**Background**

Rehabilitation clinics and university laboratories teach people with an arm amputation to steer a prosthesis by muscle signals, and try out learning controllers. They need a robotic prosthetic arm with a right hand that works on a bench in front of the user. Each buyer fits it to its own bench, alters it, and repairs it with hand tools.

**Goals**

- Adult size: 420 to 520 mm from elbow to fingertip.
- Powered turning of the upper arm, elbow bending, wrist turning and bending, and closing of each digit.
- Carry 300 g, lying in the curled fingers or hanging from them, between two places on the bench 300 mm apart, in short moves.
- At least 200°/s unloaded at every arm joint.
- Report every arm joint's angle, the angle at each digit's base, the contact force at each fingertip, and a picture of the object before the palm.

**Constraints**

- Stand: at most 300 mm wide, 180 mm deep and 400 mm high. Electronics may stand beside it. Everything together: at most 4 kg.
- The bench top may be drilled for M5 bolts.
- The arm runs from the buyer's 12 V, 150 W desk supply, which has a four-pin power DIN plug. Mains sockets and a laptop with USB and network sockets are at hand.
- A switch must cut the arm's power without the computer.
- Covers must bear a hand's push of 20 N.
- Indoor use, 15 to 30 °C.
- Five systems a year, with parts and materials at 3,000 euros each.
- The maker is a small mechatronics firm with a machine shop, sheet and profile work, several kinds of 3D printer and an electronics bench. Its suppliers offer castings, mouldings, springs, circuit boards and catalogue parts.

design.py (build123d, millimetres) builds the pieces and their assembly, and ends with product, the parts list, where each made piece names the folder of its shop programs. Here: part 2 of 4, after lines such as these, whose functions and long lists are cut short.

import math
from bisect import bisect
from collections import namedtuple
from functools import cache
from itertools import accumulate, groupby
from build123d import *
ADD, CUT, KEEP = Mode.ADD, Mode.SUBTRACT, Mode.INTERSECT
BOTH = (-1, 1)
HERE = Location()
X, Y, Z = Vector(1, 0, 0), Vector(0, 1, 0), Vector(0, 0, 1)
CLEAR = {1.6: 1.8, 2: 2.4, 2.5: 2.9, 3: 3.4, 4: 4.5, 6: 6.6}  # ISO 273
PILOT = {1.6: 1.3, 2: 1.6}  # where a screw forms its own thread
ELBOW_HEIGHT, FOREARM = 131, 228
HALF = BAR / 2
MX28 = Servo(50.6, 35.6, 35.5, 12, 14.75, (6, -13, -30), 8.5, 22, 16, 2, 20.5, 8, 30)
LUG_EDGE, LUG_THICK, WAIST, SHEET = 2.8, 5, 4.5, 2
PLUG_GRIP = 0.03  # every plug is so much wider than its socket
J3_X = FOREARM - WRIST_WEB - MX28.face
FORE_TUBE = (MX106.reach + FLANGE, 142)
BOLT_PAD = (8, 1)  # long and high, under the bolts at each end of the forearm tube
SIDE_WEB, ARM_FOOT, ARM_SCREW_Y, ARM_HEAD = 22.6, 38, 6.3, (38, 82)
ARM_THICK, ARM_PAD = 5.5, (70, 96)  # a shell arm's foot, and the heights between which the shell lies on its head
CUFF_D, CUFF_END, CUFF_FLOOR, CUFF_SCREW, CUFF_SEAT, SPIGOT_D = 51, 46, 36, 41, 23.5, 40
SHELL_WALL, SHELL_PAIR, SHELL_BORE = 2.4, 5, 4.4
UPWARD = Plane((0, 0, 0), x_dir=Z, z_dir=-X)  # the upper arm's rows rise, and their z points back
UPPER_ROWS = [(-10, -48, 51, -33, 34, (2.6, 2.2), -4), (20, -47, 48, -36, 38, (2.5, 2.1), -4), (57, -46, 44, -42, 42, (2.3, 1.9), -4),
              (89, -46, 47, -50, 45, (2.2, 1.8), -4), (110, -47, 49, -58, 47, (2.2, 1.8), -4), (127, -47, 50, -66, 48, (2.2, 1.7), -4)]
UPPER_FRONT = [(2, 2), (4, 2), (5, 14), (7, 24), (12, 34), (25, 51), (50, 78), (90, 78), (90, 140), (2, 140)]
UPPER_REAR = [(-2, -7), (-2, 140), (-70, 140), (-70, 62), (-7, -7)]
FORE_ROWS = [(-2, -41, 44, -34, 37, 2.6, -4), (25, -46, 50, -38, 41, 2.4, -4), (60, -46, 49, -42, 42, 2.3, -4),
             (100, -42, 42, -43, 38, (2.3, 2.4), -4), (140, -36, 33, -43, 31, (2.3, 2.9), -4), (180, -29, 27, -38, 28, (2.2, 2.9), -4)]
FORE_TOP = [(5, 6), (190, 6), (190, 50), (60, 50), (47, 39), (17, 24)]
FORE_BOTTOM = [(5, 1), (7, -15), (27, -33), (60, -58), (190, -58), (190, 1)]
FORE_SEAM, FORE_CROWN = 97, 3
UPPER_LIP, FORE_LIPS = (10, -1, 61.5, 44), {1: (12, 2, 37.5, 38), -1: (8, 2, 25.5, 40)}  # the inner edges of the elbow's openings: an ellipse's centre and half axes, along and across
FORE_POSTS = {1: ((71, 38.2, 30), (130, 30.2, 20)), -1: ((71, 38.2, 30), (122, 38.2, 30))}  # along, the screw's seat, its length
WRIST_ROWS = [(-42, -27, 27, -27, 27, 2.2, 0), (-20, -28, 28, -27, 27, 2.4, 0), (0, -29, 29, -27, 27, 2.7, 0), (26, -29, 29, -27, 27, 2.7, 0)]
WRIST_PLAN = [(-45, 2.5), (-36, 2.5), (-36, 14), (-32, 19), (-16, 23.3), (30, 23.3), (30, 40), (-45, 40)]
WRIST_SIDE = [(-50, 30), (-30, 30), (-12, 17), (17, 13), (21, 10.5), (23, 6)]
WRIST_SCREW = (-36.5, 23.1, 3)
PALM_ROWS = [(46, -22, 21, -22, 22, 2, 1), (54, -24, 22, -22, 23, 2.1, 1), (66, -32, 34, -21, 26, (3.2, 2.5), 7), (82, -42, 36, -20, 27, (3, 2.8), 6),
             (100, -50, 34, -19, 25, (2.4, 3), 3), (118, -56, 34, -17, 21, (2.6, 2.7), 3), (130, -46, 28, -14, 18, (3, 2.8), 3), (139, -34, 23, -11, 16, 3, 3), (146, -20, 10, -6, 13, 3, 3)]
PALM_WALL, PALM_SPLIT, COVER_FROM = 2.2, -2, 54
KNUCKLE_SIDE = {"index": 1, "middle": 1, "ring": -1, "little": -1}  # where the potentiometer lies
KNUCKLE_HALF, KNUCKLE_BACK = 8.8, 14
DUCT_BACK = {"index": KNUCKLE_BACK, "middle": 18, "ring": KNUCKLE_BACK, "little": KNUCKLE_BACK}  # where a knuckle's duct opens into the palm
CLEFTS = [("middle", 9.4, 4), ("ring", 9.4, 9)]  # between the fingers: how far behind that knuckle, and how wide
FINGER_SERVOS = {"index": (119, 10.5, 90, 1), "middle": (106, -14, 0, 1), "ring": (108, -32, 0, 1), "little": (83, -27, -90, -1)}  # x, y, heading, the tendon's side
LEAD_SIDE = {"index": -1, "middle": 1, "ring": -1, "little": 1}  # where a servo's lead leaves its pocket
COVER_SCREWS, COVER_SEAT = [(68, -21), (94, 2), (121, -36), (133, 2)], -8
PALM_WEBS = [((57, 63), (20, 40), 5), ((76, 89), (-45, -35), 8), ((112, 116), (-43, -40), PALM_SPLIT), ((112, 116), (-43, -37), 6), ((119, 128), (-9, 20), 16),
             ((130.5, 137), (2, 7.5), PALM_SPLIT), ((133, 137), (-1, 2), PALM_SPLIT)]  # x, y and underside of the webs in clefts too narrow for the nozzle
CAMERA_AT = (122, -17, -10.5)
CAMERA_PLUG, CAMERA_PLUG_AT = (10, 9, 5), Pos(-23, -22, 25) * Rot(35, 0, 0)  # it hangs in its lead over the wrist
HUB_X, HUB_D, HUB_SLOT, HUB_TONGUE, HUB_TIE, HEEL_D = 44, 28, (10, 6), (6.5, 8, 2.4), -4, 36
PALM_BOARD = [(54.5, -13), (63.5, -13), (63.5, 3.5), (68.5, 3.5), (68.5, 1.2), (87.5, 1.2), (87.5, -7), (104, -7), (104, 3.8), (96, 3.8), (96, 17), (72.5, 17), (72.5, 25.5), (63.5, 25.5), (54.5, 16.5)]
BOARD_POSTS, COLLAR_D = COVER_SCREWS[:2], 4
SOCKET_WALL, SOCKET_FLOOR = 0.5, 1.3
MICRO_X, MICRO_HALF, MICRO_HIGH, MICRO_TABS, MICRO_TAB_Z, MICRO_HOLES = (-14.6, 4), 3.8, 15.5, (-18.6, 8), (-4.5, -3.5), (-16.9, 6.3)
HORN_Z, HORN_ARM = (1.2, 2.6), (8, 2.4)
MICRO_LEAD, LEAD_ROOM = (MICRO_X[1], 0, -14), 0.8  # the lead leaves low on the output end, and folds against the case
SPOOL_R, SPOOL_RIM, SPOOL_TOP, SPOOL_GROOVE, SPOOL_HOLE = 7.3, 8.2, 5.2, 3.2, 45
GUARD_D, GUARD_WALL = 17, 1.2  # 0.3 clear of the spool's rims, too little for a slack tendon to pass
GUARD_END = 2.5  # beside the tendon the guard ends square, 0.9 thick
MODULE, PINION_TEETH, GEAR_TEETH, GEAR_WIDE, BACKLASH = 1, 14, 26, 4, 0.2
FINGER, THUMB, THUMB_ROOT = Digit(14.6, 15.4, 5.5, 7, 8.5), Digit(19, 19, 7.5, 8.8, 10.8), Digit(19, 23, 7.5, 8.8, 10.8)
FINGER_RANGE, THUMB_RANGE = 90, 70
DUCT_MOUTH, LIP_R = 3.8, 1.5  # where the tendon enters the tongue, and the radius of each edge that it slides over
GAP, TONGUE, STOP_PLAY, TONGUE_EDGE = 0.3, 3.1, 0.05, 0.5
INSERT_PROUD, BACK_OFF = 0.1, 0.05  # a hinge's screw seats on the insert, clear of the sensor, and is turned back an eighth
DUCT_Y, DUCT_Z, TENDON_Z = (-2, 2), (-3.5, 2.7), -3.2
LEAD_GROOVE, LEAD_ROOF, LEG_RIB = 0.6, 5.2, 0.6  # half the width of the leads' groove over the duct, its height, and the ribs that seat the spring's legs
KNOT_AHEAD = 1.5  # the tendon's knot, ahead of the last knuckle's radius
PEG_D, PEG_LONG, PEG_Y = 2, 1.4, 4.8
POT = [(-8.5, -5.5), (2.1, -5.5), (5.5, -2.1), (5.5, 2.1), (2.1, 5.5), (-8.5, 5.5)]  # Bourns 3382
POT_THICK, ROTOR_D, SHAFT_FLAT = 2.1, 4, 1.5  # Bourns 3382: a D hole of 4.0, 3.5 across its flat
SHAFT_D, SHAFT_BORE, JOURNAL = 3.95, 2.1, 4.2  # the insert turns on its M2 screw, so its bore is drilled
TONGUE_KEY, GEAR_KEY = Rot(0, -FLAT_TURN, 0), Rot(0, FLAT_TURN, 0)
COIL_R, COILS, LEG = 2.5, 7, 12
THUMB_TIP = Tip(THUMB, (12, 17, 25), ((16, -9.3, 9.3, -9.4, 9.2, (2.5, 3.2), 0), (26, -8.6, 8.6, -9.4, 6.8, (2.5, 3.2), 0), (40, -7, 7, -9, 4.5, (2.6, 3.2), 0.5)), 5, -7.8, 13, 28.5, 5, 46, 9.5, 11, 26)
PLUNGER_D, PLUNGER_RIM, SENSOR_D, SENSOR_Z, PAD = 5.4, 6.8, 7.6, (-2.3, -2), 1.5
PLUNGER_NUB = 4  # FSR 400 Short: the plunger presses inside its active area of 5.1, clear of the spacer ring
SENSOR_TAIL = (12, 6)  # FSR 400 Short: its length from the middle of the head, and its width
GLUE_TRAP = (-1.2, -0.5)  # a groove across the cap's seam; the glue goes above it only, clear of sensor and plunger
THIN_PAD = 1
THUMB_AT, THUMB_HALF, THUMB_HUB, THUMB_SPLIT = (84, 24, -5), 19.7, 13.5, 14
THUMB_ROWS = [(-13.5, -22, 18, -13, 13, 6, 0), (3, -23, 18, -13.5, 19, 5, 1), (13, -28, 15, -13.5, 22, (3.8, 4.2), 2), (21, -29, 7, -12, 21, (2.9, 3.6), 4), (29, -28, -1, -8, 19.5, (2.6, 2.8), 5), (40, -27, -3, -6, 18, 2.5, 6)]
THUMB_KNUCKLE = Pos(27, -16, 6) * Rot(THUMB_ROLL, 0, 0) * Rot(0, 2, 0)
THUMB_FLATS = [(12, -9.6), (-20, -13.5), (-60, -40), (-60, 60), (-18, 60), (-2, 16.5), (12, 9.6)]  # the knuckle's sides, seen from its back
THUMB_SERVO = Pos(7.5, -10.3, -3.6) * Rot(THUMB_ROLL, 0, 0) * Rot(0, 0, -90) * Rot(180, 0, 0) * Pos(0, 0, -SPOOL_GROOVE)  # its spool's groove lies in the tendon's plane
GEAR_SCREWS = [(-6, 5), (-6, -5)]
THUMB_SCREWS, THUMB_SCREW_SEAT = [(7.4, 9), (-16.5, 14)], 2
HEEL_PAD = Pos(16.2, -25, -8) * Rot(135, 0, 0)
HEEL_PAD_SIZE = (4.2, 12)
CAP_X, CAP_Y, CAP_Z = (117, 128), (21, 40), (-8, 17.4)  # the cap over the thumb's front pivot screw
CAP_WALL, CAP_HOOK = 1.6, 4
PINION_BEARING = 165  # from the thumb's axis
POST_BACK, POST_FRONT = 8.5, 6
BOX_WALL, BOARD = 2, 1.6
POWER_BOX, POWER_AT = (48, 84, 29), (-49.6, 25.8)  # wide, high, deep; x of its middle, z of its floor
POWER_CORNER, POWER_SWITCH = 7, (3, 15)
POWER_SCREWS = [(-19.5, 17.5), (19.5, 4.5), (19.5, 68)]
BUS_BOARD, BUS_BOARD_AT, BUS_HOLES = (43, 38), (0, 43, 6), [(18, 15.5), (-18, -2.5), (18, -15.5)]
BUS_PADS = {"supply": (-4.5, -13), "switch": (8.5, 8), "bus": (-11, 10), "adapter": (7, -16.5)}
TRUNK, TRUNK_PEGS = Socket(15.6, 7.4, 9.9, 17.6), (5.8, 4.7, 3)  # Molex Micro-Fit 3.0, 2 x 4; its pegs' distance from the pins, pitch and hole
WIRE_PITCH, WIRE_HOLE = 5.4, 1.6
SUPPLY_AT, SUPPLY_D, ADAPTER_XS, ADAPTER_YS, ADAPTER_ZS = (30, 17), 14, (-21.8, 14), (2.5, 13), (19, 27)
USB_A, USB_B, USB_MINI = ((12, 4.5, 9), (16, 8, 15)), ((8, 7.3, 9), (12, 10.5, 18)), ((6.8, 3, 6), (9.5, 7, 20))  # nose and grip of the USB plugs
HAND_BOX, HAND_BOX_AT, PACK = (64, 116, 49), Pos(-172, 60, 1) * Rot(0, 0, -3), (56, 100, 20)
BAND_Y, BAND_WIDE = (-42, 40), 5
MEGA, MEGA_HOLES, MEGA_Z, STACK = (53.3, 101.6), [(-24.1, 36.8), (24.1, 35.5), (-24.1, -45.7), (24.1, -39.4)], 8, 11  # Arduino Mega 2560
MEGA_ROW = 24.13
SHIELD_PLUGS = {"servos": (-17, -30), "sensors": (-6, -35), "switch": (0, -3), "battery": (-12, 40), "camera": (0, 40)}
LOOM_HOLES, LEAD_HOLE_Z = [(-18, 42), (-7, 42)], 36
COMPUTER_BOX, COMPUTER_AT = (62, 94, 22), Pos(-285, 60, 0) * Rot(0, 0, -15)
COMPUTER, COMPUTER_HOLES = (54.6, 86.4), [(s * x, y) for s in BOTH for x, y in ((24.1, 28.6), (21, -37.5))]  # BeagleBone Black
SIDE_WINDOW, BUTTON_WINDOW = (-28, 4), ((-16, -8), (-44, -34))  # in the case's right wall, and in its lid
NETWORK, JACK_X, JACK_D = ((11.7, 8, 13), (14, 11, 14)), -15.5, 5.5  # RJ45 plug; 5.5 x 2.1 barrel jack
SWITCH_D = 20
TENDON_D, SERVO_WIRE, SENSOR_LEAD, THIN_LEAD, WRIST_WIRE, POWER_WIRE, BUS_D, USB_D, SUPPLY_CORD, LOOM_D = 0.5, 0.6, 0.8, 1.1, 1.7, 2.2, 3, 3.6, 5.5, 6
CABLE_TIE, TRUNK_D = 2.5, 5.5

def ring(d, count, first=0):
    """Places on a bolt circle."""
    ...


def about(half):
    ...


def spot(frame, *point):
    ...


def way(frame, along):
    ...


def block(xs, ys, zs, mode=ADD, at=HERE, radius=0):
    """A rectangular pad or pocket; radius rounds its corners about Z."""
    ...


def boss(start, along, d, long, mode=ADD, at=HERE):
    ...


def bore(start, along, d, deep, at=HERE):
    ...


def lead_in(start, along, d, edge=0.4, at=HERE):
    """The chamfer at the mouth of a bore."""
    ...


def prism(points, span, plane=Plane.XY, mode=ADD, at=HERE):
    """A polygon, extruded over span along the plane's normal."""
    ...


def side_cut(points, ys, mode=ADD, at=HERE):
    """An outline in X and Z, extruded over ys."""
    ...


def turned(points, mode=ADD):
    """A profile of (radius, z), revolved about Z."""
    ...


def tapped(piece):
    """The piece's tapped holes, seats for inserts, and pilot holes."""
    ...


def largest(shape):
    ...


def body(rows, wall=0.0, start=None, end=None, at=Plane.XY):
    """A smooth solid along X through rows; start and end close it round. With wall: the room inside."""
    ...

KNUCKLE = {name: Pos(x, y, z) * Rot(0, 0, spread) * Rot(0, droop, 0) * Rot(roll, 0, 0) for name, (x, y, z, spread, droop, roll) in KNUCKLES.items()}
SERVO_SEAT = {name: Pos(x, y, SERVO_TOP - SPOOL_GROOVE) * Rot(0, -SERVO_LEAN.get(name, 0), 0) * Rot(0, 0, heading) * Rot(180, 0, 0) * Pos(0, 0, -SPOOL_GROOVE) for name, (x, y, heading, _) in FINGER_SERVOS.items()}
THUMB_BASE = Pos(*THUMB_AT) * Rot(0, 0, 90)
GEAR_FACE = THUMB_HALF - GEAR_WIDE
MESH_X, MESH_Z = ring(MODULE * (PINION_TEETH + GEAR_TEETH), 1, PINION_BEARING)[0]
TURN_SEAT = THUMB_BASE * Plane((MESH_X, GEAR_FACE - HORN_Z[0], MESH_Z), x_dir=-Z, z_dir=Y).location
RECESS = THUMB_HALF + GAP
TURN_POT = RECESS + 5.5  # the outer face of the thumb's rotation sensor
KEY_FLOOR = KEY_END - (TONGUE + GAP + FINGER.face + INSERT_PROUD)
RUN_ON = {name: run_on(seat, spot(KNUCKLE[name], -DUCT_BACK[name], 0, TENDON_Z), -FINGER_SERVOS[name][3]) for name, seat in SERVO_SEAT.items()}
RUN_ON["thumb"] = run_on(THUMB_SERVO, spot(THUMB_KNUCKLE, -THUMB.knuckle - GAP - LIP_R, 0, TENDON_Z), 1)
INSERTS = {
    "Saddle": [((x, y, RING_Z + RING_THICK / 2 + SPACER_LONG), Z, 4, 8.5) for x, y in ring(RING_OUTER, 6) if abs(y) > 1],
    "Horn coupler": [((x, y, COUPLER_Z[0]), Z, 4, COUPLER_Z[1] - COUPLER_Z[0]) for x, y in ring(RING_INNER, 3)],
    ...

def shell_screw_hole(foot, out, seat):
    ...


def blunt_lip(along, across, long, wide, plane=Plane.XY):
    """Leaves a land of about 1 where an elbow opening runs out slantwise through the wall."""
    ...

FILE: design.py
def make_upper_shell(side):
    """side: 1 in front, -1 behind."""
    x, z = ARM_HEAD
    with BuildPart() as room:
        add(body(UPPER_ROWS, SHELL_WALL, at=UPWARD))
        block((side * x, side * 80), about(10), ARM_PAD, CUT)
    with BuildPart() as part:
        add(body(UPPER_ROWS, at=UPWARD))
        add(room.part, mode=CUT)
        side_cut(UPPER_FRONT if side > 0 else UPPER_REAR, about(70), KEEP)
        if side > 0:
            blunt_lip(*UPPER_LIP, UPWARD)
        for s in BOTH:
            shell_screw_hole((side * x, s * SHELL_PAIR, z), X * side, 5 + 2 * side)
    return part.part


@cache
def forearm_shell(side):
    """side: 1 on top, -1 below."""
    with BuildPart() as room:
        add(body(FORE_ROWS, SHELL_WALL))
        for x, _, _ in FORE_POSTS[side]:
            block((x - 3.5, x + 3.5), (FORE_CROWN - 8.5, FORE_CROWN + 8.5), (side * HALF, side * 60), CUT, radius=3.4)
    with BuildPart() as part:
        add(body(FORE_ROWS))
        add(room.part, mode=CUT)
        side_cut(FORE_TOP if side > 0 else FORE_BOTTOM, about(70), KEEP)
        blunt_lip(*FORE_LIPS[side])
        if side < 0:
            block((J3_X - MX28.thick / 2 - 1, FOREARM), about(MX28.wide / 2 + 1), (-60, -20), CUT, radius=3)  # the wrist servo hangs through
        else:
            side_cut([(-0.3, 0), (1, 0), (1, 6)], about(HALF), CUT, Pos(FORE_TUBE[1] - sum(BOLT_PAD), 0, HALF))  # the front post passes the tube's pad and bolts
        for x, seat, _ in FORE_POSTS[side]:
            for s in BOTH:
                shell_screw_hole((x, FORE_CROWN + s * SHELL_PAIR, side * HALF), Z * side, seat - HALF)
    return part.part


def make_forearm_shell(side, end):
    """Each forearm shell is printed in two lengths, which are glued in a half lap. end: -1 at the elbow, 1 at the wrist."""
    with BuildPart() as rear:
        add(body(FORE_ROWS, SHELL_WALL / 2 - 0.05 * end))
        block((FORE_SEAM - 1, FORE_SEAM + 4 + 0.1 * end), about(70), about(70), KEEP)
        block((-10, FORE_SEAM), about(70), about(70))
    with BuildPart() as part:
        add(forearm_shell(side))
        add(rear.part, mode=CUT if end > 0 else KEEP)
    return part.part


def make_wrist_shell(side):
    x, seat, z = WRIST_SCREW
    foot = MX28.lug + SHEET
    with BuildPart() as room:
        add(body(WRIST_ROWS, SHELL_WALL))
        block((-50, x + 3.2), (side * foot, side * 40), about(5.9), CUT)
    with BuildPart() as part:
        add(body(WRIST_ROWS))
        add(room.part, mode=CUT)
        prism([(u, side * v) for u, v in WRIST_PLAN], about(40), mode=KEEP)
        side_cut(WRIST_SIDE + [(u, -v) for u, v in reversed(WRIST_SIDE)], about(40), KEEP)
        for s in BOTH:
            shell_screw_hole((x, side * foot, s * z), Y * side, seat - foot)
    return part.part


# ======== Hand: bought parts

def make_micro_servo():
    with BuildPart() as part:
        block(MICRO_X, about(MICRO_HALF), (-MICRO_HIGH, 0), radius=0.6)
        block(MICRO_TABS, about(MICRO_HALF), MICRO_TAB_Z, radius=1)
        bore((0, 0, 0), -Z, 3.65, 4)
        for x in MICRO_HOLES:
            bore((x, 0, 0), -Z, CLEAR[1.6], MICRO_HIGH)
    return part.part


def horn_cross(play, mode):
    with BuildSketch(Plane.XY.offset(HORN_Z[0])) as outline:
        for turn in (0, 90):
            Rectangle(HORN_ARM[0] + play, HORN_ARM[1] + play, rotation=turn)
        Circle(2.2 + play / 2)
    extrude(outline.sketch, HORN_Z[1] - HORN_Z[0], mode=mode)


def make_micro_horn():
    """The output shaft with its cross horn, the arms clipped."""
    with BuildPart() as part:
        boss((0, 0, -3.9), Z, 3.6, 3.9 + HORN_Z[0])
        horn_cross(0, ADD)
        tapped("Micro servo horn")
    return part.part


def d_hole(ys, d=SHAFT_D, at=HERE):
    """The potentiometer's D section along Y. In printed pieces it has the insert's own size, for a push fit."""
    with BuildSketch(Plane(at * Plane.XZ.location).offset(-max(ys))) as outline:
        Circle(d / 2)
        with Locations((0, SHAFT_FLAT + 1)):
            Rectangle(d, 2, mode=CUT)
    extrude(outline.sketch, abs(ys[1] - ys[0]), mode=CUT)


def pot_outline(ys, margin, mode=ADD, at=HERE):
    with BuildSketch(Plane(at * Plane.XZ.location).offset(-max(ys))) as outline:
        Polygon(*POT, align=None)
        if margin:
            offset(amount=margin, kind=Kind.INTERSECTION)
    extrude(outline.sketch, abs(ys[1] - ys[0]), dir=way(at, -Y), mode=mode)


def make_pot(blank=False):
    """Its outer face lies at y = 0. The printed blank has the same outside."""
    with BuildPart() as part:
        pot_outline((-POT_THICK, 0), 0)
        bore((0, 0, 0), -Y, JOURNAL, POT_THICK)
        if not blank:
            bore((0, -0.4, 0), -Y, 6.6, POT_THICK)
    return part.part


def make_pot_rotor():
    with BuildPart() as part:
        boss((0, -0.5, 0), -Y, 6.5, POT_THICK - 0.7)
        d_hole((-POT_THICK, 0), ROTOR_D)
    return part.part


def make_force_sensor():
    with BuildPart() as part:
        boss((0, 0, SENSOR_Z[0]), Z, SENSOR_D, SENSOR_Z[1] - SENSOR_Z[0])
        block((-SENSOR_TAIL[0], 0), about(SENSOR_TAIL[1] / 2), SENSOR_Z)
    return part.part


def make_camera():
    with BuildPart() as part:
        block(about(6), about(8), (0, 1.2), radius=1)
        boss((0, 0, 0), -Z, 6, 4)
        block((-5.5, -2.5), about(3.5), (1.2, 3.2))
    return part.part


def make_camera_plug():
    with BuildPart() as part:
        block(about(CAMERA_PLUG[0] / 2), about(CAMERA_PLUG[1] / 2), about(CAMERA_PLUG[2] / 2), radius=0.6)
        block(about(CAMERA_PLUG[0]), about(2), (CAMERA_PLUG[2] / 2 - 0.8, 5), CUT)
    return part.part


# ======== Hand: drive parts

def make_drive_insert(digit):
    """Keys a segment to the potentiometer's rotor, and is the spring's arbor. It reaches from the far cheek to the washer, so the screw can't pinch the fork."""
    foot, head = -TONGUE - GAP, digit.face + INSERT_PROUD
    with BuildPart() as part:
        boss((0, foot, 0), Y, SHAFT_D, head - foot)
        chamfer(part.edges().filter_by(GeomType.CIRCLE).sort_by(Axis.Y)[0], GAP)
        block(about(SHAFT_D), about(20), (SHAFT_FLAT, SHAFT_D), CUT)
        bore((0, foot, 0), Y, SHAFT_BORE, head - foot)
    return part.part


def spring_tips(spring, bend):
    """The ends of a hinge's spring, and where its coil starts and ends."""
    long = spring.pitch * (COILS + bend / 360)
    return Vector(-LEG, -long / 2, COIL_R), Vector(0, -long / 2, COIL_R), spot(Rot(0, bend, 0), 0, long / 2, COIL_R), spot(Rot(0, bend, 0), LEG, long / 2, COIL_R)


def make_spring(spring, bend):
    """Winds tighter as the hinge closes; both legs press on the roofs of the ducts."""
    tail, start, end, tip = spring_tips(spring, bend)
    angles = [(360 * COILS + bend) * k / (12 * COILS) for k in range(12 * COILS + 1)]
    points = [spot(Rot(0, a, 0), 0, start.Y + spring.pitch * a / 360, COIL_R) for a in angles]
    with BuildPart() as part:
        with BuildLine() as path:
            Line(tail, start)
            add(Edge.make_spline(points, [X, (tip - end).normalized()], parameters=[COIL_R * math.radians(a) for a in angles], scale=False))
            Line(end, tip)
        with BuildSketch(Plane(tail, z_dir=X)):
            Circle(spring.wire / 2)
        sweep(path=path.wire())
    return part.part


def make_spool():
    """The tendon goes once round it, comes up through the hole, and is drawn tight and clamped under the washer of the centre screw."""
    low, root = HORN_Z[0], SPOOL_R - 0.25
    with BuildPart() as part:
        turned([(0, low), (SPOOL_RIM, low), (SPOOL_RIM, low + 0.6), (root, SPOOL_GROOVE - 0.2), (root, SPOOL_GROOVE + 0.2), (SPOOL_RIM, SPOOL_TOP - 0.6), (SPOOL_RIM, SPOOL_TOP), (0, SPOOL_TOP)])
        horn_cross(0.15, CUT)
        bore((0, 0, 0), Z, CLEAR[1.6], SPOOL_TOP)
        bore((root - 0.25, 0, SPOOL_GROOVE - 0.4), Z, 1.4, SPOOL_TOP, Rot(0, 0, SPOOL_HOLE))
        block((0, root), about(0.4), (SPOOL_TOP - 0.3, SPOOL_TOP), CUT, Rot(0, 0, SPOOL_HOLE))  # shallower than the tendon is thick
    return part.part


def spur_gear(teeth, plane, first):
    """Involute teeth of 20 degrees, the first at that angle."""
    pitch = MODULE * teeth / 2
    base, root, tip = pitch * math.cos(math.radians(20)), pitch - 1.25 * MODULE, pitch + MODULE
    involute = lambda r: math.tan(math.acos(base / r)) - math.acos(base / r)
    half = lambda r: (math.pi * MODULE - BACKLASH) / (4 * pitch) + involute(pitch) - involute(max(r, base))
    at = lambda r, k, side: (r * math.cos(a := math.radians(first + k * 360 / teeth) + side * half(r)), r * math.sin(a))
    flank = [base + (tip - base) * f for f in (0, 0.15, 0.4, 0.7, 1)]
    with BuildSketch(plane) as outline:
        with BuildLine():
            for k in range(teeth):
                for side in BOTH:
                    Line(at(root, k, side), at(base, k, side))
                    Spline(*[at(r, k, side) for r in flank])
                Line(at(tip, k, -1), at(tip, k, 1))
                Line(at(root, k, 1), at(root, k + 1, -1))
        make_face()
    extrude(outline.sketch, GEAR_WIDE, dir=plane.z_dir)


def make_pinion():
    with BuildPart() as part:
        mesh = way(TURN_SEAT.inverse() * THUMB_BASE, (-MESH_X, 0, -MESH_Z))
        spur_gear(PINION_TEETH, Plane.XY.offset(HORN_Z[0]), math.degrees(math.atan2(mesh.Y, mesh.X)))
        horn_cross(0.15, CUT)
        bore((0, 0, 0), Z, CLEAR[1.6], SPOOL_TOP)
    return part.part


def make_thumb_gear():
    with BuildPart() as part:
        spur_gear(GEAR_TEETH, Plane.XZ.offset(-THUMB_HALF), PINION_BEARING + 180 / GEAR_TEETH)
        d_hole((KEY_FLOOR, THUMB_HALF), at=GEAR_KEY)
        bore((0, GEAR_FACE, 0), Y, CLEAR[2], GEAR_WIDE)
        for x, z in GEAR_SCREWS:
            bore((x, GEAR_FACE, z), Y, 2.2, GEAR_WIDE)
            bore((x, GEAR_FACE + 2, z), Y, 4.4, GEAR_WIDE)
    return part.part


# ======== Hand: digits

def digit_section(digit, x, rise=0):
    with BuildSketch(Plane.YZ.offset(x), mode=Mode.PRIVATE) as outline:
        with Locations((0, rise / 2)):
            RectangleRounded(digit.wide, digit.high + rise, digit.corner)
    return outline.sketch


def digit_bar(digit, start, end, rise=None):
    if rise:
        loft([digit_section(digit, start, rise[0]), digit_section(digit, end, rise[1])], ruled=True)
    else:
        extrude(digit_section(digit, start), end - start)


def round_off(r, sense, ys, at=HERE):
    """Rounds the palm side of a hinge, ahead of its axis (1) or behind it (-1)."""
    with BuildSketch(Plane(at * Plane.XZ.location).offset(-max(ys))) as outline:
        with Locations((sense * r, -r)):
            Rectangle(2 * r, 2 * r)
        Circle(r, mode=CUT)
    extrude(outline.sketch, abs(ys[1] - ys[0]), mode=CUT)


def duct_cut(xs, at=HERE):
    """The tendon runs on its floor, the springs' legs lie in the two seats of its roof, and the sensors' leads in the groove between them."""
    (floor, roof), seat = DUCT_Z, LEAD_GROOVE + LEG_RIB
    half = [(DUCT_Y[1], floor), (DUCT_Y[1], roof), (seat, roof), (seat, roof - LEG_RIB), (LEAD_GROOVE, roof - LEG_RIB), (LEAD_GROOVE, LEAD_ROOF)]
    prism(half + [(-y, z) for y, z in reversed(half)], xs, Plane.YZ, CUT, at)


def tendon_lip(x, sense, at=HERE):
    """Rounds the edge at which a duct's floor ends, facing the fingertip (1) or the wrist (-1)."""
    round_off(LIP_R, sense, DUCT_Y, at * Pos(x - sense * LIP_R, 0, DUCT_Z[0] - LIP_R) * Rot(180, 0, 0))


def hinge_tongue(digit):
    """The near end of a segment: it lies in the fork before it, and holds the spring."""
    r = digit.knuckle
    for side in BOTH:
        prism([(-r - 0.2, side * (TONGUE - TONGUE_EDGE - 0.2)), (TONGUE_EDGE - r, side * TONGUE), (r + GAP, side * TONGUE), (r + GAP, side * digit.wide), (-r - 0.2, side * digit.wide)], about(digit.high), mode=CUT)
    round_off(r, -1, about(digit.wide))
    block((0, r + GAP), about(digit.wide), (-digit.high, -r), CUT)
    block((-2 * r, DUCT_MOUTH), DUCT_Y, (-digit.high, LEAD_ROOF), CUT)
    tendon_lip(DUCT_MOUTH, -1)
    d_hole(about(TONGUE), at=TONGUE_KEY)


def hinge_fork(digit, at, side=1, wide=12):
    """The far end of a segment. The square corners of its cheeks stop the next one when it is straight."""
    r, floor = digit.knuckle, digit.face - POT_THICK
    block((-r - GAP, 2 * r), about(TONGUE + GAP), about(2 * r), CUT, at)
    round_off(r, 1, about(wide), at)
    tendon_lip(-r - GAP, 1, at)
    side_cut([(0, -r), (-8.5, -r), (-11, -3 * r), (0, -3 * r)], about(digit.wide / 2 + 1.6), CUT, at)
    pot_outline((side * floor, side * (floor + 12)), 0.1, CUT, at)
    bore((0, 0, 0), Y * side, JOURNAL, digit.face, at)
    block((-r - 2, -r + 0.5), (0, side * (floor + 1.4)), about(0.9), CUT, at)  # the potentiometer's leads


def pot_boss(digit, at, side=1):
    pot_outline((side * TONGUE, side * digit.face), 1.2, at=at)


@cache
def segment(digit, long, rise):
    with BuildPart() as part:
        digit_bar(digit, -digit.knuckle, long + digit.knuckle + GAP, rise)
        pot_boss(digit, Pos(long, 0, 0))
        hinge_tongue(digit)
        hinge_fork(digit, Pos(long, 0, 0))
        duct_cut((0, long))
        bore((long, 0, 0), -Y, PILOT[2], digit.wide)
    return part.part


def length_of(whole, seams, k, peg_z=0):
    """The k-th length of a segment. Two pegs on each length's far face locate the next for gluing."""
    ends = (-50, *seams, 100)
    with BuildPart() as part:
        add(whole)
        block(ends[k:k + 2], about(30), about(30), KEEP)
        for side in BOTH:
            if k > 0:
                bore((ends[k], side * PEG_Y, peg_z), X, PEG_D + 0.2, PEG_LONG + 0.2)
            if k < len(seams):
                add(Solid.make_cone(PEG_D / 2, PEG_D / 2 - 0.15, PEG_LONG, Plane((ends[k + 1], side * PEG_Y, peg_z), z_dir=X)))
    return part.part


def make_segment_length(digit, long, seams, k, rise=None):
    return length_of(segment(digit, long, rise), seams, k, 2.4)


def toe_frame(tip):
    """Where the pad's bend ends: X runs on along the pad, Z into the digit."""
    return Pos(tip.pad_flat, 0, tip.sole + tip.radius) * Rot(0, -tip.angle, 0) * Pos(0, 0, -tip.radius)


def sole(tip, start, toe, thick, half, mode):
    """The layer under a fingertip: flat, bent, and flat again."""
    flat = lambda x, z: (spot(toe_frame(tip), x, 0, z).X, spot(toe_frame(tip), x, 0, z).Z)
    with BuildSketch(Plane.XZ) as outline:
        with BuildLine():
            Polyline((tip.pad_flat, tip.sole), (start, tip.sole), (start, tip.sole - thick), (tip.pad_flat, tip.sole - thick))
            TangentArc((tip.pad_flat, tip.sole - thick), flat(0, -thick), tangent=(1, 0))
            Polyline(flat(0, -thick), flat(toe, -thick), flat(toe, 0), flat(0, 0))
            TangentArc((tip.pad_flat, tip.sole), flat(0, 0), tangent=(1, 0))
        make_face()
    extrude(outline.sketch, half, both=True, mode=mode)


@cache
def end_segment(tip):
    lock, middle = tip.seams[1:]
    with BuildPart() as part:
        add(body(tip.rows, end=(tip.dome, "dome")))
        block((0, lock), about(20), about(20), CUT)
        digit_bar(tip.digit, -tip.digit.knuckle, lock)
        hinge_tongue(tip.digit)
        if tip is THUMB_TIP:
            side_cut([(-2, 10), (-10, 4.5), (-10, 10)], about(TONGUE + 1), CUT)  # keeps the tongue under the bent thumb's back
        sole(tip, tip.digit.knuckle - 2, 20, 8, 15, CUT)
        top = tip.rows[1][4]
        side_cut([(tip.nail, top + 1), (tip.nail + 1.5, top - 1.3), (tip.nail + 20, top - 3.2), (tip.nail + 20, top + 1)], about(15), CUT)  # the nail
        duct_cut((0, tip.seams[0]))
        block((tip.seams[0], middle - 3), DUCT_Y, DUCT_Z, CUT)
        block((middle - SENSOR_TAIL[0] - 0.5, middle), about(SENSOR_TAIL[1] / 2 + 0.3), (SENSOR_Z[0] - 0.4, SENSOR_Z[1]), CUT)
        bore((middle, 0, SENSOR_Z[1]), -Z, SENSOR_D + 0.3, 2.4)
        bore((middle, 0, SENSOR_Z[1]), -Z, PLUNGER_D + 0.4, 12)
        block((middle - 0.5, middle + 0.5), about(tip.digit.wide / 2 - 1.8), GLUE_TRAP, CUT)
        knot = tip.digit.knuckle + KNOT_AHEAD
        bore((knot, 0, 0), -Z, 1.2, 12)
        bore((knot, 0, tip.sole), Z, 2, 1.3)  # the tendon's knot lies here, behind the pad
        bore((lock - 1.7, 0, tip.sole), Z, 2.2, 1.3)
    return part.part


def make_tip_length(tip, k):
    return length_of(end_segment(tip), tip.seams, k, 1.2)


def make_plunger(tip):
    """Slides in the fingertip and presses the force sensor."""
    top, cone = SENSOR_Z[0], (PLUNGER_RIM - PLUNGER_NUB) / 2
    with BuildPart() as part:
        turned([(0, top), (PLUNGER_NUB / 2, top), (PLUNGER_RIM / 2, top - cone), (PLUNGER_RIM / 2, top - 1.8), (PLUNGER_D / 2, top - 1.8), (PLUNGER_D / 2, tip.sole - 0.6), (0, tip.sole - 0.6)])
    return part.part


def make_tip_pad(tip):
    half = tip.pad_wide / 2
    with BuildPart() as part:
        sole(tip, tip.pad_from, tip.toe - half, PAD, half, ADD)
        with BuildSketch(Plane(toe_frame(tip) * Pos(tip.toe - half, 0, 0))):
            Circle(half)
            Rectangle(half, 2 * half, align=(Align.MIN, Align.CENTER), mode=KEEP)
        extrude(amount=-PAD)
        bore((tip.seams[2], 0, tip.sole), -Z, PLUNGER_D + 0.6, PAD)
    return part.part


def make_plunger_pad():
    with BuildPart() as part:
        boss((0, 0, 0), Z, PLUNGER_D, PAD)
    return part.part


def make_wrap_pad(digit, start, end, wrap):
    """Lies round the palm side of a segment."""
    y, z = digit.wide / 2 - digit.corner, digit.corner - digit.high / 2
    rim = lambda side, r, a: (side * (y + r * math.sin(math.radians(a))), z - r * math.cos(math.radians(a)))
    radii = digit.corner, digit.corner + THIN_PAD
    with BuildPart() as part:
        with BuildSketch(Plane.YZ.offset(start)):
            with BuildLine():
                for r in radii:
                    Line(rim(-1, r, 0), rim(1, r, 0))
                    for side in BOTH:
                        ThreePointArc(rim(side, r, 0), rim(side, r, wrap / 2), rim(side, r, wrap))
                for side in BOTH:
                    Line(*[rim(side, r, wrap) for r in radii])
            make_face()
        extrude(amount=end - start, dir=X)
    return part.part


def make_heel_pad():
    with BuildPart() as part:
        block(about(HEEL_PAD_SIZE[0] / 2), about(HEEL_PAD_SIZE[1] / 2), (0, PAD), radius=1.5)
    return part.part


# ======== Hand: thumb base

def servo_slot(seat, open_y=0):
    """The pocket that a micro servo slides into, its tabs in grooves, with room for its lead."""
    ys = (-MICRO_HALF - 0.15 - open_y, MICRO_HALF + 0.15)
    block((MICRO_X[0] - 0.15, MICRO_X[1] + 0.15), ys, (-MICRO_HIGH - 0.15, 0.8), CUT, seat)
    block((MICRO_TABS[0] - 0.2, MICRO_TABS[1] + 0.2), ys, (MICRO_TAB_Z[0] - 0.1, MICRO_TAB_Z[1] + 0.1), CUT, seat)
    block((0, MICRO_TABS[1]), ys, (-MICRO_HIGH - 0.15, MICRO_LEAD[2] + 3), CUT, seat)


def passage(points, d):
    """A round way through points."""
    with BuildLine(mode=Mode.PRIVATE) as path:
        Spline(*points)
    with BuildSketch(Plane(path.line @ 0, z_dir=path.line % 0)) as outline:
        Circle(d / 2)
    sweep(outline.sketch, path.line, mode=CUT)


THUMB_WAY = [tuple(spot(THUMB_KNUCKLE, -LEG, 0, 3)), (9, -10, 11.5), (2, -5.5, 10.5), (-4, 1, 6), (-10, 3, 1.5)]  # the leads, from the knuckle past the servo to the hub


@cache
def metacarpal():
    r = THUMB.knuckle
    with BuildPart() as part:
        add(body(THUMB_ROWS, start=(THUMB_HUB, "y")))
        block((-20, THUMB_SPLIT + 0.5), (GEAR_FACE, 40), about(30), CUT)
        block((-20, THUMB_SPLIT), (-40, -THUMB_HALF), about(30), CUT)
        with BuildSketch(Plane.XZ):  # the hub turns in the palm's recess
            Polygon((-20, -20), (0, -20), (0, 20), (-20, 20), align=None)
            Circle(THUMB_HUB, mode=CUT)
        extrude(amount=30, both=True, mode=CUT)
        prism(THUMB_FLATS, about(60), mode=KEEP, at=THUMB_KNUCKLE)
        block((r + GAP, 40), about(30), about(30), CUT, THUMB_KNUCKLE)
        block((-r - GAP, 2 * r), about(TONGUE + GAP), about(30), CUT, THUMB_KNUCKLE)
        with BuildSketch(Plane(THUMB_KNUCKLE * Plane.XZ.location)):  # room for the next segment to swing
            shut = Rot(0, 0, -THUMB_RANGE - 2)
            Polygon((0, 0), *[tuple(spot(shut, u, v, 0))[:2] for u, v in ((r, 0), (r, -13), (40, -13))], (40, 0), align=None)
            Circle(r, mode=CUT)
        extrude(amount=30, both=True, mode=CUT)
        pot_outline((THUMB.face - POT_THICK, 40), 0.1, CUT, THUMB_KNUCKLE)
        bore((0, 0, 0), Y, JOURNAL, THUMB.face, THUMB_KNUCKLE)
        block((-r - 2, -r + 0.5), (0, THUMB.face - 0.7), about(0.9), CUT, THUMB_KNUCKLE)
        duct_cut((-LEG - 0.5, 0), THUMB_KNUCKLE)
        tendon_lip(-r - GAP, 1, THUMB_KNUCKLE)
        block((SPOOL_R - 2, SPOOL_R + 1.2), (-11, 0), (SPOOL_GROOVE - 1, SPOOL_GROOVE + 1), CUT, THUMB_SERVO * Rot(0, 0, RUN_ON["thumb"]))  # the tendon's straight run to the groove
        passage(THUMB_WAY, 3.6)
        block(about(20), about(20), (0, 10), CUT, HEEL_PAD)
    return part.part


def make_thumb_metacarpal():
    with BuildPart() as part:
        add(metacarpal())
        block((-20, THUMB_SPLIT), about(40), about(40), KEEP)
        servo_slot(THUMB_SERVO, open_y=10)
        bore((0, 0, 0.7), Z, GUARD_D, 5, THUMB_SERVO)
        block(about(GUARD_D / 2), (-20, 0), (0.7, 5.7), CUT, THUMB_SERVO)
        block(about(2.5), (-20, 2.5), (0.7, 7.3), CUT, THUMB_SERVO)  # the spool's screw
        side_cut([(-8, -8.5), (-8, 5), (-3, 14), (-15, 14), (-15, -8.5)], (0.5, 5.5), CUT)  # the leads leave toward the palm, and wind on as the thumb turns
        bore((0, -THUMB_HALF, 0), Y, 2.2, 4.2)
        for y, z in THUMB_SCREWS:
            shell_screw_hole((THUMB_SPLIT, y, z), -X, THUMB_SPLIT - THUMB_SCREW_SEAT)
        tapped("Thumb metacarpal")
    return part.part


def make_thumb_knuckle():
    with BuildPart() as part:
        add(metacarpal())
        block((THUMB_SPLIT, 60), about(40), about(40), KEEP)
        block((-LEG - 2, -LEG - GAP), DUCT_Y, DUCT_Z, CUT, THUMB_KNUCKLE)  # the duct runs right through; the metacarpal's face closes it
        block((MICRO_X[0], MICRO_X[1]), (THUMB_SERVO.position.X - THUMB_SPLIT, -MICRO_HALF - 0.05), (-MICRO_HIGH, -6), at=THUMB_SERVO)  # locates it, and holds the servo
        bore((0, 0, 0.7), Z, GUARD_D, 5, THUMB_SERVO)
        tapped("Thumb knuckle")
    return part.part


# ======== Hand: palm

def thumb_recess(margin, mode):
    r, ys = THUMB_HUB + 1 + margin, about(RECESS + margin)
    with BuildSketch(Plane(THUMB_BASE * Plane.XZ.location)) as outline:
        Circle(r)
        Polygon((-1.5 - margin, 0), (0.3 - r, -2), (0.3 - r, -40), (40, -40), (40, 40), (-1.5 - margin, 40), align=None)
    extrude(outline.sketch, ys[1], both=True, mode=mode)


def thumb_posts(margin, mode):
    """The two lugs of the palm's back that carry the thumb."""
    block((-7.5 - margin, 8.6 + margin), (RECESS - margin, RECESS + POST_BACK + margin), (-7 - margin, 12), mode, THUMB_BASE)
    block((-6 - margin, 4.5 + margin), (-RECESS + margin, -RECESS - POST_FRONT - margin), (-4.5 - margin, 10), mode, THUMB_BASE)

@cache
def palm():
    """Back and cover as one hollow body."""
    r = FINGER.knuckle + GAP
    with BuildPart() as room:
        add(body(PALM_ROWS, PALM_WALL))
        block((COVER_FROM + 2, 135), about(70), about(40), KEEP)
        thumb_recess(1.6, CUT)
        for seat in SERVO_SEAT.values():
            block((MICRO_TABS[0] - 1.3, MICRO_TABS[1] + 1), about(MICRO_HALF + 1.5), (-30, MICRO_TAB_Z[0]), CUT, seat)
        block(about(40), (-MICRO_HALF - 1.7, MICRO_HALF + 1.7), (-MICRO_HIGH - 1.7, 0), CUT, TURN_SEAT)
        for x, y in COVER_SCREWS:
            bore((x, y, -40), Z, 6.6, 80)
        for at in KNUCKLE.values():
            block((-KNUCKLE_BACK + 1, 20), about(KNUCKLE_HALF - 1), (4, 40), CUT, at)
            block((-r - 4, 20), about(KNUCKLE_HALF + 1.4), (-40, -FINGER.high / 2), CUT, at)  # the cover's wall behind the closed finger
        block((CAP_X[0] - CAP_WALL, CAP_X[1] + 8), (CAP_Y[0] - CAP_WALL, 40), (PALM_SPLIT, 40), CUT)
        block((-3, 16), (-7, 1.5), (PALM_SPLIT, 40), CUT, Pos(*COVER_SCREWS[2], 0))  # a web from this post to the two knuckles beside it
        bore((-3.5, -1, PALM_SPLIT), Z, 4.2, 40, Pos(*COVER_SCREWS[2], 0))  # and to the ring servo's seat
        for xs, ys, under in PALM_WEBS:
            block(xs, ys, (under, 40), CUT)
    with BuildPart() as part:
        add(body(PALM_ROWS))
        add(largest(room.part), mode=CUT)
        thumb_recess(0, CUT)
        servo_slot(TURN_SEAT)
        bore((0, 0, 0.5), Z, MODULE * (PINION_TEETH + 3), 7, TURN_SEAT)
        block((0, 4), about(MODULE * (PINION_TEETH + 3) / 2), (0.5, 7.5), CUT, TURN_SEAT)
        block((MESH_X, 0), (GEAR_FACE - 0.7, RECESS + 1.8), (-3.3, MESH_Z), CUT, THUMB_BASE)  # the pinion reaches the gear
        block((-26, -8), (-1.5, 7), (-10, PALM_SPLIT - THUMB_AT[2]), CUT, THUMB_BASE)  # the leads of the thumb and of its servo lie in this notch of the cover
        block((CAP_X[0] - 0.15, CAP_X[1] + 0.15), CAP_Y, (CAP_Z[0] - 0.15, 40), CUT)
        for name, at in KNUCKLE.items():
            side_cut([(40, 40), (r, 40), (r, 5), (-r - 2.2, 5), (-r - 2.2, -40), (40, -40)], about(KNUCKLE_HALF - 0.2), CUT, at)
            block((-r, 40), about(TONGUE + GAP), (0, 40), CUT, at)
            block((-9, 40), (0, KNUCKLE_SIDE[name] * (KNUCKLE_HALF + 2.6)), about(6.2), CUT, at)
    return part.part


def spool_guards():
    """A wall round each finger's spool, open where a servo goes in and where the tendon runs on."""
    with BuildPart(mode=Mode.PRIVATE) as guards:
        for seat in SERVO_SEAT.values():
            boss((0, 0, SPOOL_TOP), -Z, GUARD_D + 2 * GUARD_WALL, SPOOL_TOP - MICRO_TAB_Z[0] + 2, at=seat)
        for name, seat in SERVO_SEAT.items():
            bore((0, 0, SPOOL_TOP), -Z, GUARD_D, SPOOL_TOP - MICRO_TAB_Z[0], seat)
            block((MICRO_TABS[0] - 0.3, MICRO_TABS[1] + 0.2), about(MICRO_HALF + 0.2), (MICRO_TAB_Z[0], 10), CUT, seat, radius=1.2)
            block((MICRO_TABS[0] - 0.8, -SPOOL_R - 0.5), about(GUARD_D / 2), (MICRO_TAB_Z[0], 10), CUT, seat)
            side, mouth = FINGER_SERVOS[name][3], seat * Rot(0, 0, RUN_ON[name])
            block((SPOOL_R - 1.2, SPOOL_R + 1.2), (0, side * 10), (0, 10), CUT, mouth)
            block((SPOOL_R, SPOOL_R + 2.2), (side * GUARD_END, side * 2 * GUARD_END), (0, 10), CUT, mouth)
        block((CAP_X[1] - 3.7, CAP_X[1]), (CAP_Y[0] - CAP_WALL - 2.1, CAP_Y[0]), about(20), CUT)  # room for the screw cap's hook
    return guards.part


def make_palm_back():
    knuckle = FINGER._replace(wide=2 * KNUCKLE_HALF, corner=2.5)
    with BuildPart() as part:
        add(palm())
        block((COVER_FROM, 200), about(80), (-40, PALM_SPLIT), CUT)
        with BuildPart(mode=Mode.PRIVATE) as spigot:
            boss((CUFF_FLOOR + GAP, 0, 0), X, SPIGOT_D, CUFF_END - CUFF_FLOOR + 1)
            chamfer(spigot.edges().filter_by(GeomType.CIRCLE), 0.6)
        add(spigot.part)
        bore((CUFF_FLOOR, 0, 0), X, HUB_D, HUB_X + 2 - CUFF_FLOOR)
        with BuildSketch() as throat:  # it widens, so that the wires reach the sockets in an easy bend
            Polygon((HUB_X, 0), (HUB_X, HUB_D / 2 - 1.5), (HUB_X + 3, HUB_D / 2 - 1.5), (COVER_FROM - 1, HEEL_D / 2), (COVER_FROM + 3, HEEL_D / 2), (COVER_FROM + 3, 0), align=None)
        revolve(throat.sketch, Axis.X, mode=CUT)
        thumb_posts(0, ADD)
        block((-5.6, 5.6), (TURN_POT - POT_THICK - 0.1, TURN_POT + 0.1), (-8, 8.6), CUT, THUMB_BASE)
        block((-12, 0), (TURN_POT - POT_THICK, TURN_POT), (6, 8.6), CUT, THUMB_BASE)
        bore((0, RECESS, 0), Y, JOURNAL, 20, THUMB_BASE)
        bore((0, -RECESS - POST_FRONT, 0), -Y, 4.6, 30, THUMB_BASE)
        block((-9, 0), (0, KNUCKLE_HALF + 2.6), (-10, 0), CUT, KNUCKLE["index"])  # the wall ends square beside this sensor
        for name, back, wide in CLEFTS:
            block((-back, 40), (KNUCKLE_SIDE[name] * (KNUCKLE_HALF - 1), KNUCKLE_SIDE[name] * (KNUCKLE_HALF + wide)), about(40), CUT, KNUCKLE[name])
        for name, at in KNUCKLE.items():
            with BuildPart(mode=Mode.PRIVATE) as fork:
                digit_bar(knuckle, -KNUCKLE_BACK, FINGER.knuckle + GAP - STOP_PLAY)
                hinge_fork(FINGER, HERE, KNUCKLE_SIDE[name])
            add(at * fork.part)
            duct_cut((-KNUCKLE_BACK - 6, 0), at)
            tendon_lip(-DUCT_BACK[name], -1, at)
        add(spool_guards())
        for name, seat in SERVO_SEAT.items():
            pocket = (-MICRO_HIGH - 0.2, MICRO_TAB_Z[0])
            block((MICRO_X[0] - 0.15, MICRO_X[1] + LEAD_ROOM), about(MICRO_HALF + 0.15), pocket, CUT, seat)
            block((MICRO_X[1] - 2.4, MICRO_X[1] + LEAD_ROOM), (0, LEAD_SIDE[name] * 7), pocket, CUT, seat)  # the lead's slot through the side wall
            block((0, MICRO_TABS[1] - 1), (-LEAD_SIDE[name] * 2, LEAD_SIDE[name] * 7), (pocket[0], MICRO_LEAD[2] + 3), CUT, seat)
        for x, y in BOARD_POSTS:
            boss((x, y, PALM_SPLIT), -Z, COLLAR_D, BOARD - GAP)
            bore((x, y, PALM_SPLIT), -Z, 2.2, BOARD)
        tapped("Palm back")
    return part.part


def make_palm_cover():
    x, y, z = CAMERA_AT
    with BuildPart() as part:
        add(palm())
        block((COVER_FROM + 0.2, 200), about(80), (-40, PALM_SPLIT), KEEP)
        thumb_posts(0.2, CUT)
        block(about(2.6), (-RECESS, -RECESS - POST_FRONT - 2.4), (-2.6, 10), CUT, THUMB_BASE)
        block(about(2.6), (RECESS, RECESS + POST_BACK + 3), (-2.6, 10), CUT, THUMB_BASE)
        for at in KNUCKLE.values():
            block((-KNUCKLE_BACK - 1, 20), about(KNUCKLE_HALF + 0.8), (-FINGER.high / 2 - 0.3, 20), CUT, at)
        block((CAP_X[1] + 4, 200), (CAP_Y[0] - 4, CAP_Y[1]), (-40, 0), CUT)
        block((x - 6, x + 6), (y - 8, y + 8), (z - 4.2, z), radius=1)
        bore(CAMERA_AT, -Z, 6.2, 20)
        bore((COVER_FROM, 0, 0), X, HEEL_D, 3)
        block((COVER_FROM, COVER_FROM + 3), (-19.5, 0), (PALM_SPLIT - BOARD - 1, 0), CUT)
        for u, v in BOARD_POSTS:
            bore((u, v, PALM_SPLIT), -Z, 8, BOARD)  # these posts clamp the palm board
        for u, v in COVER_SCREWS:
            bore((u, v, PALM_SPLIT), -Z, CLEAR[2], 10)
            bore((u, v, COVER_SEAT), -Z, 4.4, 20)
    return largest(part.part)


def make_screw_cap():
    """Hooks behind the wall of its seat; the palm's cover keeps it there."""
    xs, inside, under = (CAP_X[1] - 3.4, CAP_X[1]), CAP_Y[0] - CAP_WALL - 0.2, PALM_SPLIT - 0.2
    with BuildPart() as part:
        add(body(PALM_ROWS))
        block(CAP_X, CAP_Y, CAP_Z, KEEP)
        block(xs, (inside - 1.6, CAP_Y[0]), (under - 2, under))
        block(xs, (inside - 1.6, inside), (under, under + CAP_HOOK))
    return part.part


def make_wiring_hub():
    """The looms' plugs pass through its slot, and their wires are tied to its tongue, which takes their pull."""
    long, half, thick = HUB_TONGUE
    with BuildPart() as part:
        boss((0, 0, 0), X, HUB_D - 0.2, 2)
        block((0, 2), about(HUB_SLOT[0]), (-HUB_SLOT[1], 0), CUT)
        prism([(x, side * y) for side in BOTH for x, y in ((0, half), (HUB_TIE, half), (HUB_TIE - 1.5, half + 1.5), (-long, half + 1.5))[::side]], (0, thick))
    return part.part


def plug_nose(socket, grip, mode):
    """The part of a plug that lies in its socket, with the groove that keys it."""
    half = socket.wide / 2 - SOCKET_WALL
    with BuildSketch(Plane.XY.offset(SOCKET_FLOOR)) as outline:
        Rectangle(socket.long - 2 * SOCKET_WALL + grip, 2 * half + grip)
        with Locations((1, half)):
            Rectangle(0.8, 1, mode=CUT)
    extrude(outline.sketch, socket.high - SOCKET_FLOOR, mode=mode)


def make_board_plug(socket):
    with BuildPart() as part:
        block(about(socket.long / 2), about(socket.wide / 2), (socket.high, socket.mated))
        plug_nose(socket, PLUG_GRIP, ADD)
    return part.part


def make_board_socket(socket):
    with BuildPart() as part:
        block(about(socket.long / 2), about(socket.wide / 2), (0, socket.high))
        plug_nose(socket, 0, CUT)
    return part.part


def make_palm_board():
    with BuildPart() as part:
        with BuildSketch() as outline:
            Polygon(*PALM_BOARD, align=None)
            fillet(outline.vertices(), 1)
        extrude(amount=BOARD)
        for x, y in BOARD_POSTS:
            bore((x, -y, 0), Z, COLLAR_D + 0.3, BOARD)
    return part.part


def make_bundle_tie(points):
    """A cable tie drawn tight round an outline in Y and Z, with its head at the first corner."""
    y, z = points[0]
    with BuildPart() as part:
        with BuildSketch(Plane.YZ):
            Polygon(*points, align=None)
            offset(amount=1)
            with Locations((y - 2, z + math.copysign(2, z))):
                Rectangle(4, 3.5)
            Polygon(*points, align=None, mode=CUT)
        extrude(amount=CABLE_TIE, dir=X)
    return part.part


# ======== Boxes

def make_switch(lit=False):
    """Round rocker switch; the panel's face is at z = 0. A lit one has a third terminal for its lamp."""
    with BuildPart() as part:
        turned([(0, -14), (SWITCH_D / 2 - 0.1, -14), (SWITCH_D / 2 - 0.1, 0), (11.5, 0), (11.5, 1.5), (10.5, 2.5), (0, 2.5)])
        for side in BOTH:
            side_cut([(side * 9.5, -BOX_WALL), (side * (SWITCH_D / 2 + 0.5), -BOX_WALL), (side * 9.5, -8)], about(1.5))  # snaps behind the panel
        for x in (-4, 4, 0)[:2 + lit]:
            block((x - 0.4, x + 0.4), about(2.4), (-20, -14))
        bore((0, 0, 2.5), -Z, 16, 2.5)
    return part.part


def make_rocker():
    with BuildPart() as part:
        boss((0, 0, 0), Z, 16, 6)
        side_cut([(-9, 2.8), (0, 3.4), (9, 5.6), (9, 7), (-9, 7)], about(9), CUT)
    return part.part


def make_board(size, holes, d):
    with BuildPart() as part:
        block(about(size[0] / 2), about(size[1] / 2), (0, BOARD))
        for x, y in holes:
            bore((x, y, 0), Z, d, BOARD)
    return part.part


def make_wired_board(size, holes, d, *pairs):
    """pairs: the middle and the angle of each two holes that heavy wires are soldered into."""
    with BuildPart() as part:
        add(make_board(size, holes, d))
        for (x, y), angle in pairs:
            for u, v in ring(WIRE_PITCH, 2, angle):
                bore((x + u, y + v, 0), Z, WIRE_HOLE, BOARD)
    return part.part


def make_bus_board():
    """With holes for the trunk socket's two pegs."""
    x, y = BUS_PADS["bus"]
    with BuildPart() as part:
        add(make_wired_board(BUS_BOARD, BUS_HOLES, 2.2, (BUS_PADS["supply"], 90), (BUS_PADS["switch"], 0)))
        for side in BOTH:
            bore((x - TRUNK_PEGS[0], y + side * TRUNK_PEGS[1] / 2, 0), Z, TRUNK_PEGS[2], BOARD)
    return part.part


def make_hand_shield():
    return make_wired_board(MEGA, MEGA_HOLES, 2.7, (SHIELD_PLUGS["switch"], 0))


def socket_at(point, out):
    """A socket's mouth: Z points out of it, and X lies along its board."""
    return Plane(point, x_dir=Z.cross(out), z_dir=out).location


ADAPTER_USB = socket_at((ADAPTER_XS[0], sum(ADAPTER_YS) / 2, sum(ADAPTER_ZS) / 2), -X)
MEGA_USB, PACK_USB, COMPUTER_USB = socket_at((11, 55.5, BOARD + 5.6), Y), socket_at((-12, PACK[1] / 2, 10), Y), socket_at((-6, -44.5, BOARD + 4.2), -Y)
COMPUTER_NETWORK, COMPUTER_JACK = socket_at((0, 44.5, BOARD + 6.8), Y), socket_at((JACK_X, 44.5, BOARD + 6.5), Y)
SUPPLY = socket_at((-POWER_BOX[0] / 2, *SUPPLY_AT), -X)
TRUNK_SEAT = socket_at((TRUNK.high - BUS_BOARD[0] / 2, BUS_PADS["bus"][1], BOARD + TRUNK.wide / 2), -X)


def usb_nose(usb, mode, at=HERE):
    wide, high, long = usb[0]
    grip = PLUG_GRIP if mode is ADD else 0
    block(about((wide + grip) / 2), about((high + grip) / 2), (-long, 0), mode, at)


def usb_window(usb, at):
    wide, high, long = usb[1]
    block(about(wide / 2 + 0.4), about(high / 2 + 0.4), (0, long), CUT, at)


def make_usb_plug(usb):
    wide, high, long = usb[1]
    with BuildPart() as part:
        block(about(wide / 2), about(high / 2), (0, long), radius=2)
        chamfer(part.edges().group_by(Axis.Z)[-1], 0.8)
        boss((0, 0, long), Z, 5, 5)
        usb_nose(usb, ADD)
    return part.part


def make_supply_socket():
    """Four-pin power DIN; the panel's face is at z = 0."""
    r = SUPPLY_D / 2
    with BuildPart() as part:
        turned([(0, -10), (r, -10), (r, 0), (r + 1.5, 0), (r + 1.5, 1), (5, 1), (5, -7), (0, -7)])
    return part.part


def make_supply_plug():
    ribs = [point for k in range(4) for point in ((4.8 - 0.4 * k, 26 + 4 * k), (4.6 - 0.4 * k, 28.5 + 4 * k), (3, 28.5 + 4 * k), (3, 30 + 4 * k))]
    with BuildPart() as part:
        turned([(0, -7), (5 + PLUG_GRIP / 2, -7), (5 + PLUG_GRIP / 2, 1), (7.5, 1), (7.5, 20), (5.5, 26), *ribs, (0, 42)])
    return part.part


def make_barrel_plug():
    r = (JACK_D + PLUG_GRIP) / 2
    with BuildPart() as part:
        turned([(0, -9), (r, -9), (r, 0), (4.5, 0), (4.5, 14), (2.6, 20), (0, 20)])
    return part.part


def make_cable_tie(d):
    """Drawn tight round a cable behind the box's wall, it takes the cable's pull."""
    with BuildPart() as part:
        boss((0, 0, 0), Z, d + 2, CABLE_TIE)
        block(about(2), (-d / 2 - 4, 0), (0, CABLE_TIE + 1.5))
        bore((0, 0, 0), Z, d, 2 * CABLE_TIE)
    return part.part


def power_outline(zs, inset=0, mode=ADD):
    half, high = POWER_BOX[0] / 2 - inset, POWER_BOX[1] - inset
    corner = POWER_CORNER - 0.6 * inset
    with BuildSketch(Plane.XY.offset(zs[0])) as outline:
        Polygon((-half, inset), (half, inset), (half, high), (corner - half, high), (-half, high - corner), align=None)
        fillet(outline.vertices(), 3 - inset)
    extrude(outline.sketch, zs[1] - zs[0], mode=mode)


def make_power_box():
    """Z points forward from the back plate, Y up."""
    wide, high, deep = POWER_BOX
    with BuildPart() as part:
        power_outline((BOX_WALL, deep))
        chamfer(part.edges().group_by(Axis.Z)[-1], 1)
        power_outline((0, deep - BOX_WALL), BOX_WALL, CUT)
        for x, y in POWER_SCREWS:
            boss((x, y, BOX_WALL), Z, 8, deep - 1 - BOX_WALL)
        bore((POWER_SWITCH[0], high, POWER_SWITCH[1]), -Y, SWITCH_D, BOX_WALL)
        bore((0, 0, 0), -Z, SUPPLY_D + 0.3, BOX_WALL, SUPPLY)
        usb_window(USB_MINI, ADAPTER_USB)
        block((-wide, -20), about(TRUNK.long / 2 + 0.5), (0, 19), CUT, Pos(0, BUS_BOARD_AT[1] + BUS_PADS["bus"][1], 0))  # the trunk's plug and its latch
        tapped("Power box")
    return part.part


def make_power_base():
    high = POWER_BOX[1]
    with BuildPart() as part:
        power_outline((0, BOX_WALL))
        block(about(14), (high - BOX_WALL - 1.8, high - BOX_WALL - 0.2), (0, BOX_WALL + 1.5))
        block(about(14), (BOX_WALL + 0.2, BOX_WALL + 1.8), (0, BOX_WALL + 1.5))
        for start, *_ in INSERTS["Power box base"]:
            boss(start, -Z, 6, 5)
        for x, y in POWER_SCREWS:
            bore((x, y, 0), Z, CLEAR[3], BOX_WALL)
        tapped("Power box base")
    return part.part


def make_bus_adapter():
    with BuildPart() as part:
        block(ADAPTER_XS, ADAPTER_YS, ADAPTER_ZS, radius=1)
        usb_nose(USB_MINI, CUT, ADAPTER_USB)
    return part.part


# Where each cable comes through the hand box's wall, seen from inside, and its diameter
CABLE_HOLES = {name: (socket_at((x, BOX_WALL - HAND_BOX[1] / 2, z), Y), LOOM_D) for name, (x, z) in zip(("servos", "sensors"), LOOM_HOLES)}
CABLE_HOLES |= {name: (socket_at((SHIELD_PLUGS[name][0], HAND_BOX[1] / 2 - BOX_WALL, LEAD_HOLE_Z), -Y), USB_D) for name in ("battery", "camera")}


def make_hand_box():
    wide, long, high = HAND_BOX
    with BuildPart() as part:
        block(about(wide / 2), about(long / 2), (4, high), radius=2)
        chamfer(part.edges().group_by(Axis.Z)[-1], 0.6)
        block(about(wide / 2 - BOX_WALL), about(long / 2 - BOX_WALL), (0, high - BOX_WALL), CUT)
        for start, *_ in INSERTS["Hand box"]:
            boss(start, Z, 6, high - 5)
        bore((0, -14, high), -Z, SWITCH_D, BOX_WALL)
        for at, d in CABLE_HOLES.values():
            bore((0, 0, 0), -Z, d + 1, BOX_WALL, at)
            lead_in((0, 0, -BOX_WALL), Z, d + 1, 0.6, at)
        block(about(6.4), (-high, 5.7), (0, 5), CUT, Pos(0, 0, MEGA_Z) * MEGA_USB)  # USB plug
        tapped("Hand box")
    return part.part


def make_hand_box_base():
    wide, long, _ = HAND_BOX
    with BuildPart() as part:
        block(about(wide / 2), about(long / 2), (0, 4), radius=2)
        block(about(wide / 2 - BOX_WALL - 0.2), about(long / 2 - 8), (4, 5.5))
        block(about(wide / 2 - 4), about(long / 2 - 7), (BOX_WALL, 6), CUT)
        for x, y in MEGA_HOLES:
            boss((x, y, 0), Z, 7, MEGA_Z)
        for (x, y, _), *_ in INSERTS["Hand box"]:
            bore((x, y, 0), Z, CLEAR[2], 4)
            bore((x, y, 0), Z, 4.4, 2)
        tapped("Hand box base")
    return part.part


def make_mega():
    with BuildPart() as part:
        add(make_board(MEGA, MEGA_HOLES, 3.2))
        for side, ys in ((-1, (-42, 24.2)), (1, (-36, 33))):
            block(about(1.25), ys, (BOARD, BOARD + 8.4), at=Pos(side * MEGA_ROW, 0, 0))
            block(about(0.5), (ys[0] + 0.5, ys[1] - 0.5), (BOARD + 1, BOARD + 8.4), CUT, Pos(side * MEGA_ROW, 0, 0))
        block((5, 17), (40, 55.5), (BOARD, BOARD + 10.4))
        usb_nose(USB_B, CUT, MEGA_USB)
        block(about(7), (-14, 0), (BOARD, BOARD + 1.2))
    return part.part


def make_battery_pack():
    with BuildPart() as part:
        block(about(PACK[0] / 2), about(PACK[1] / 2), (0, PACK[2]), radius=5)
        usb_nose(USB_A, CUT, PACK_USB)
    return part.part


def make_band():
    top = PACK[2] + HAND_BOX[2]
    half = [(PACK[0] / 2, 0), (HAND_BOX[0] / 2, PACK[2]), (HAND_BOX[0] / 2, top)]
    points = half + [(-x, z) for x, z in reversed(half)]
    with BuildPart() as part:
        with BuildSketch(Plane.XZ):
            Polygon(*points, align=None)
            offset(amount=1)
            Polygon(*points, align=None, mode=CUT)
        extrude(amount=BAND_WIDE / 2, both=True)
    return part.part


def make_computer_base():
    wide, long, _ = COMPUTER_BOX
    with BuildPart() as part:
        block(about(wide / 2), about(long / 2), (0, 6 + BOARD), radius=6)
        block(about(wide / 2 - BOX_WALL), about(long / 2 - BOX_WALL), (BOX_WALL, 10), CUT, radius=4)
        for x, y in COMPUTER_HOLES:
            boss((x, y, 0), Z, 7.5, 6)
            bore((x, y, 0), Z, CLEAR[2.5], 6)
            bore((x, y, 0), Z, 5, 3)
        block((wide / 2 - BOX_WALL, wide), SIDE_WINDOW, (BOX_WALL + 1, 10), CUT)
    return part.part
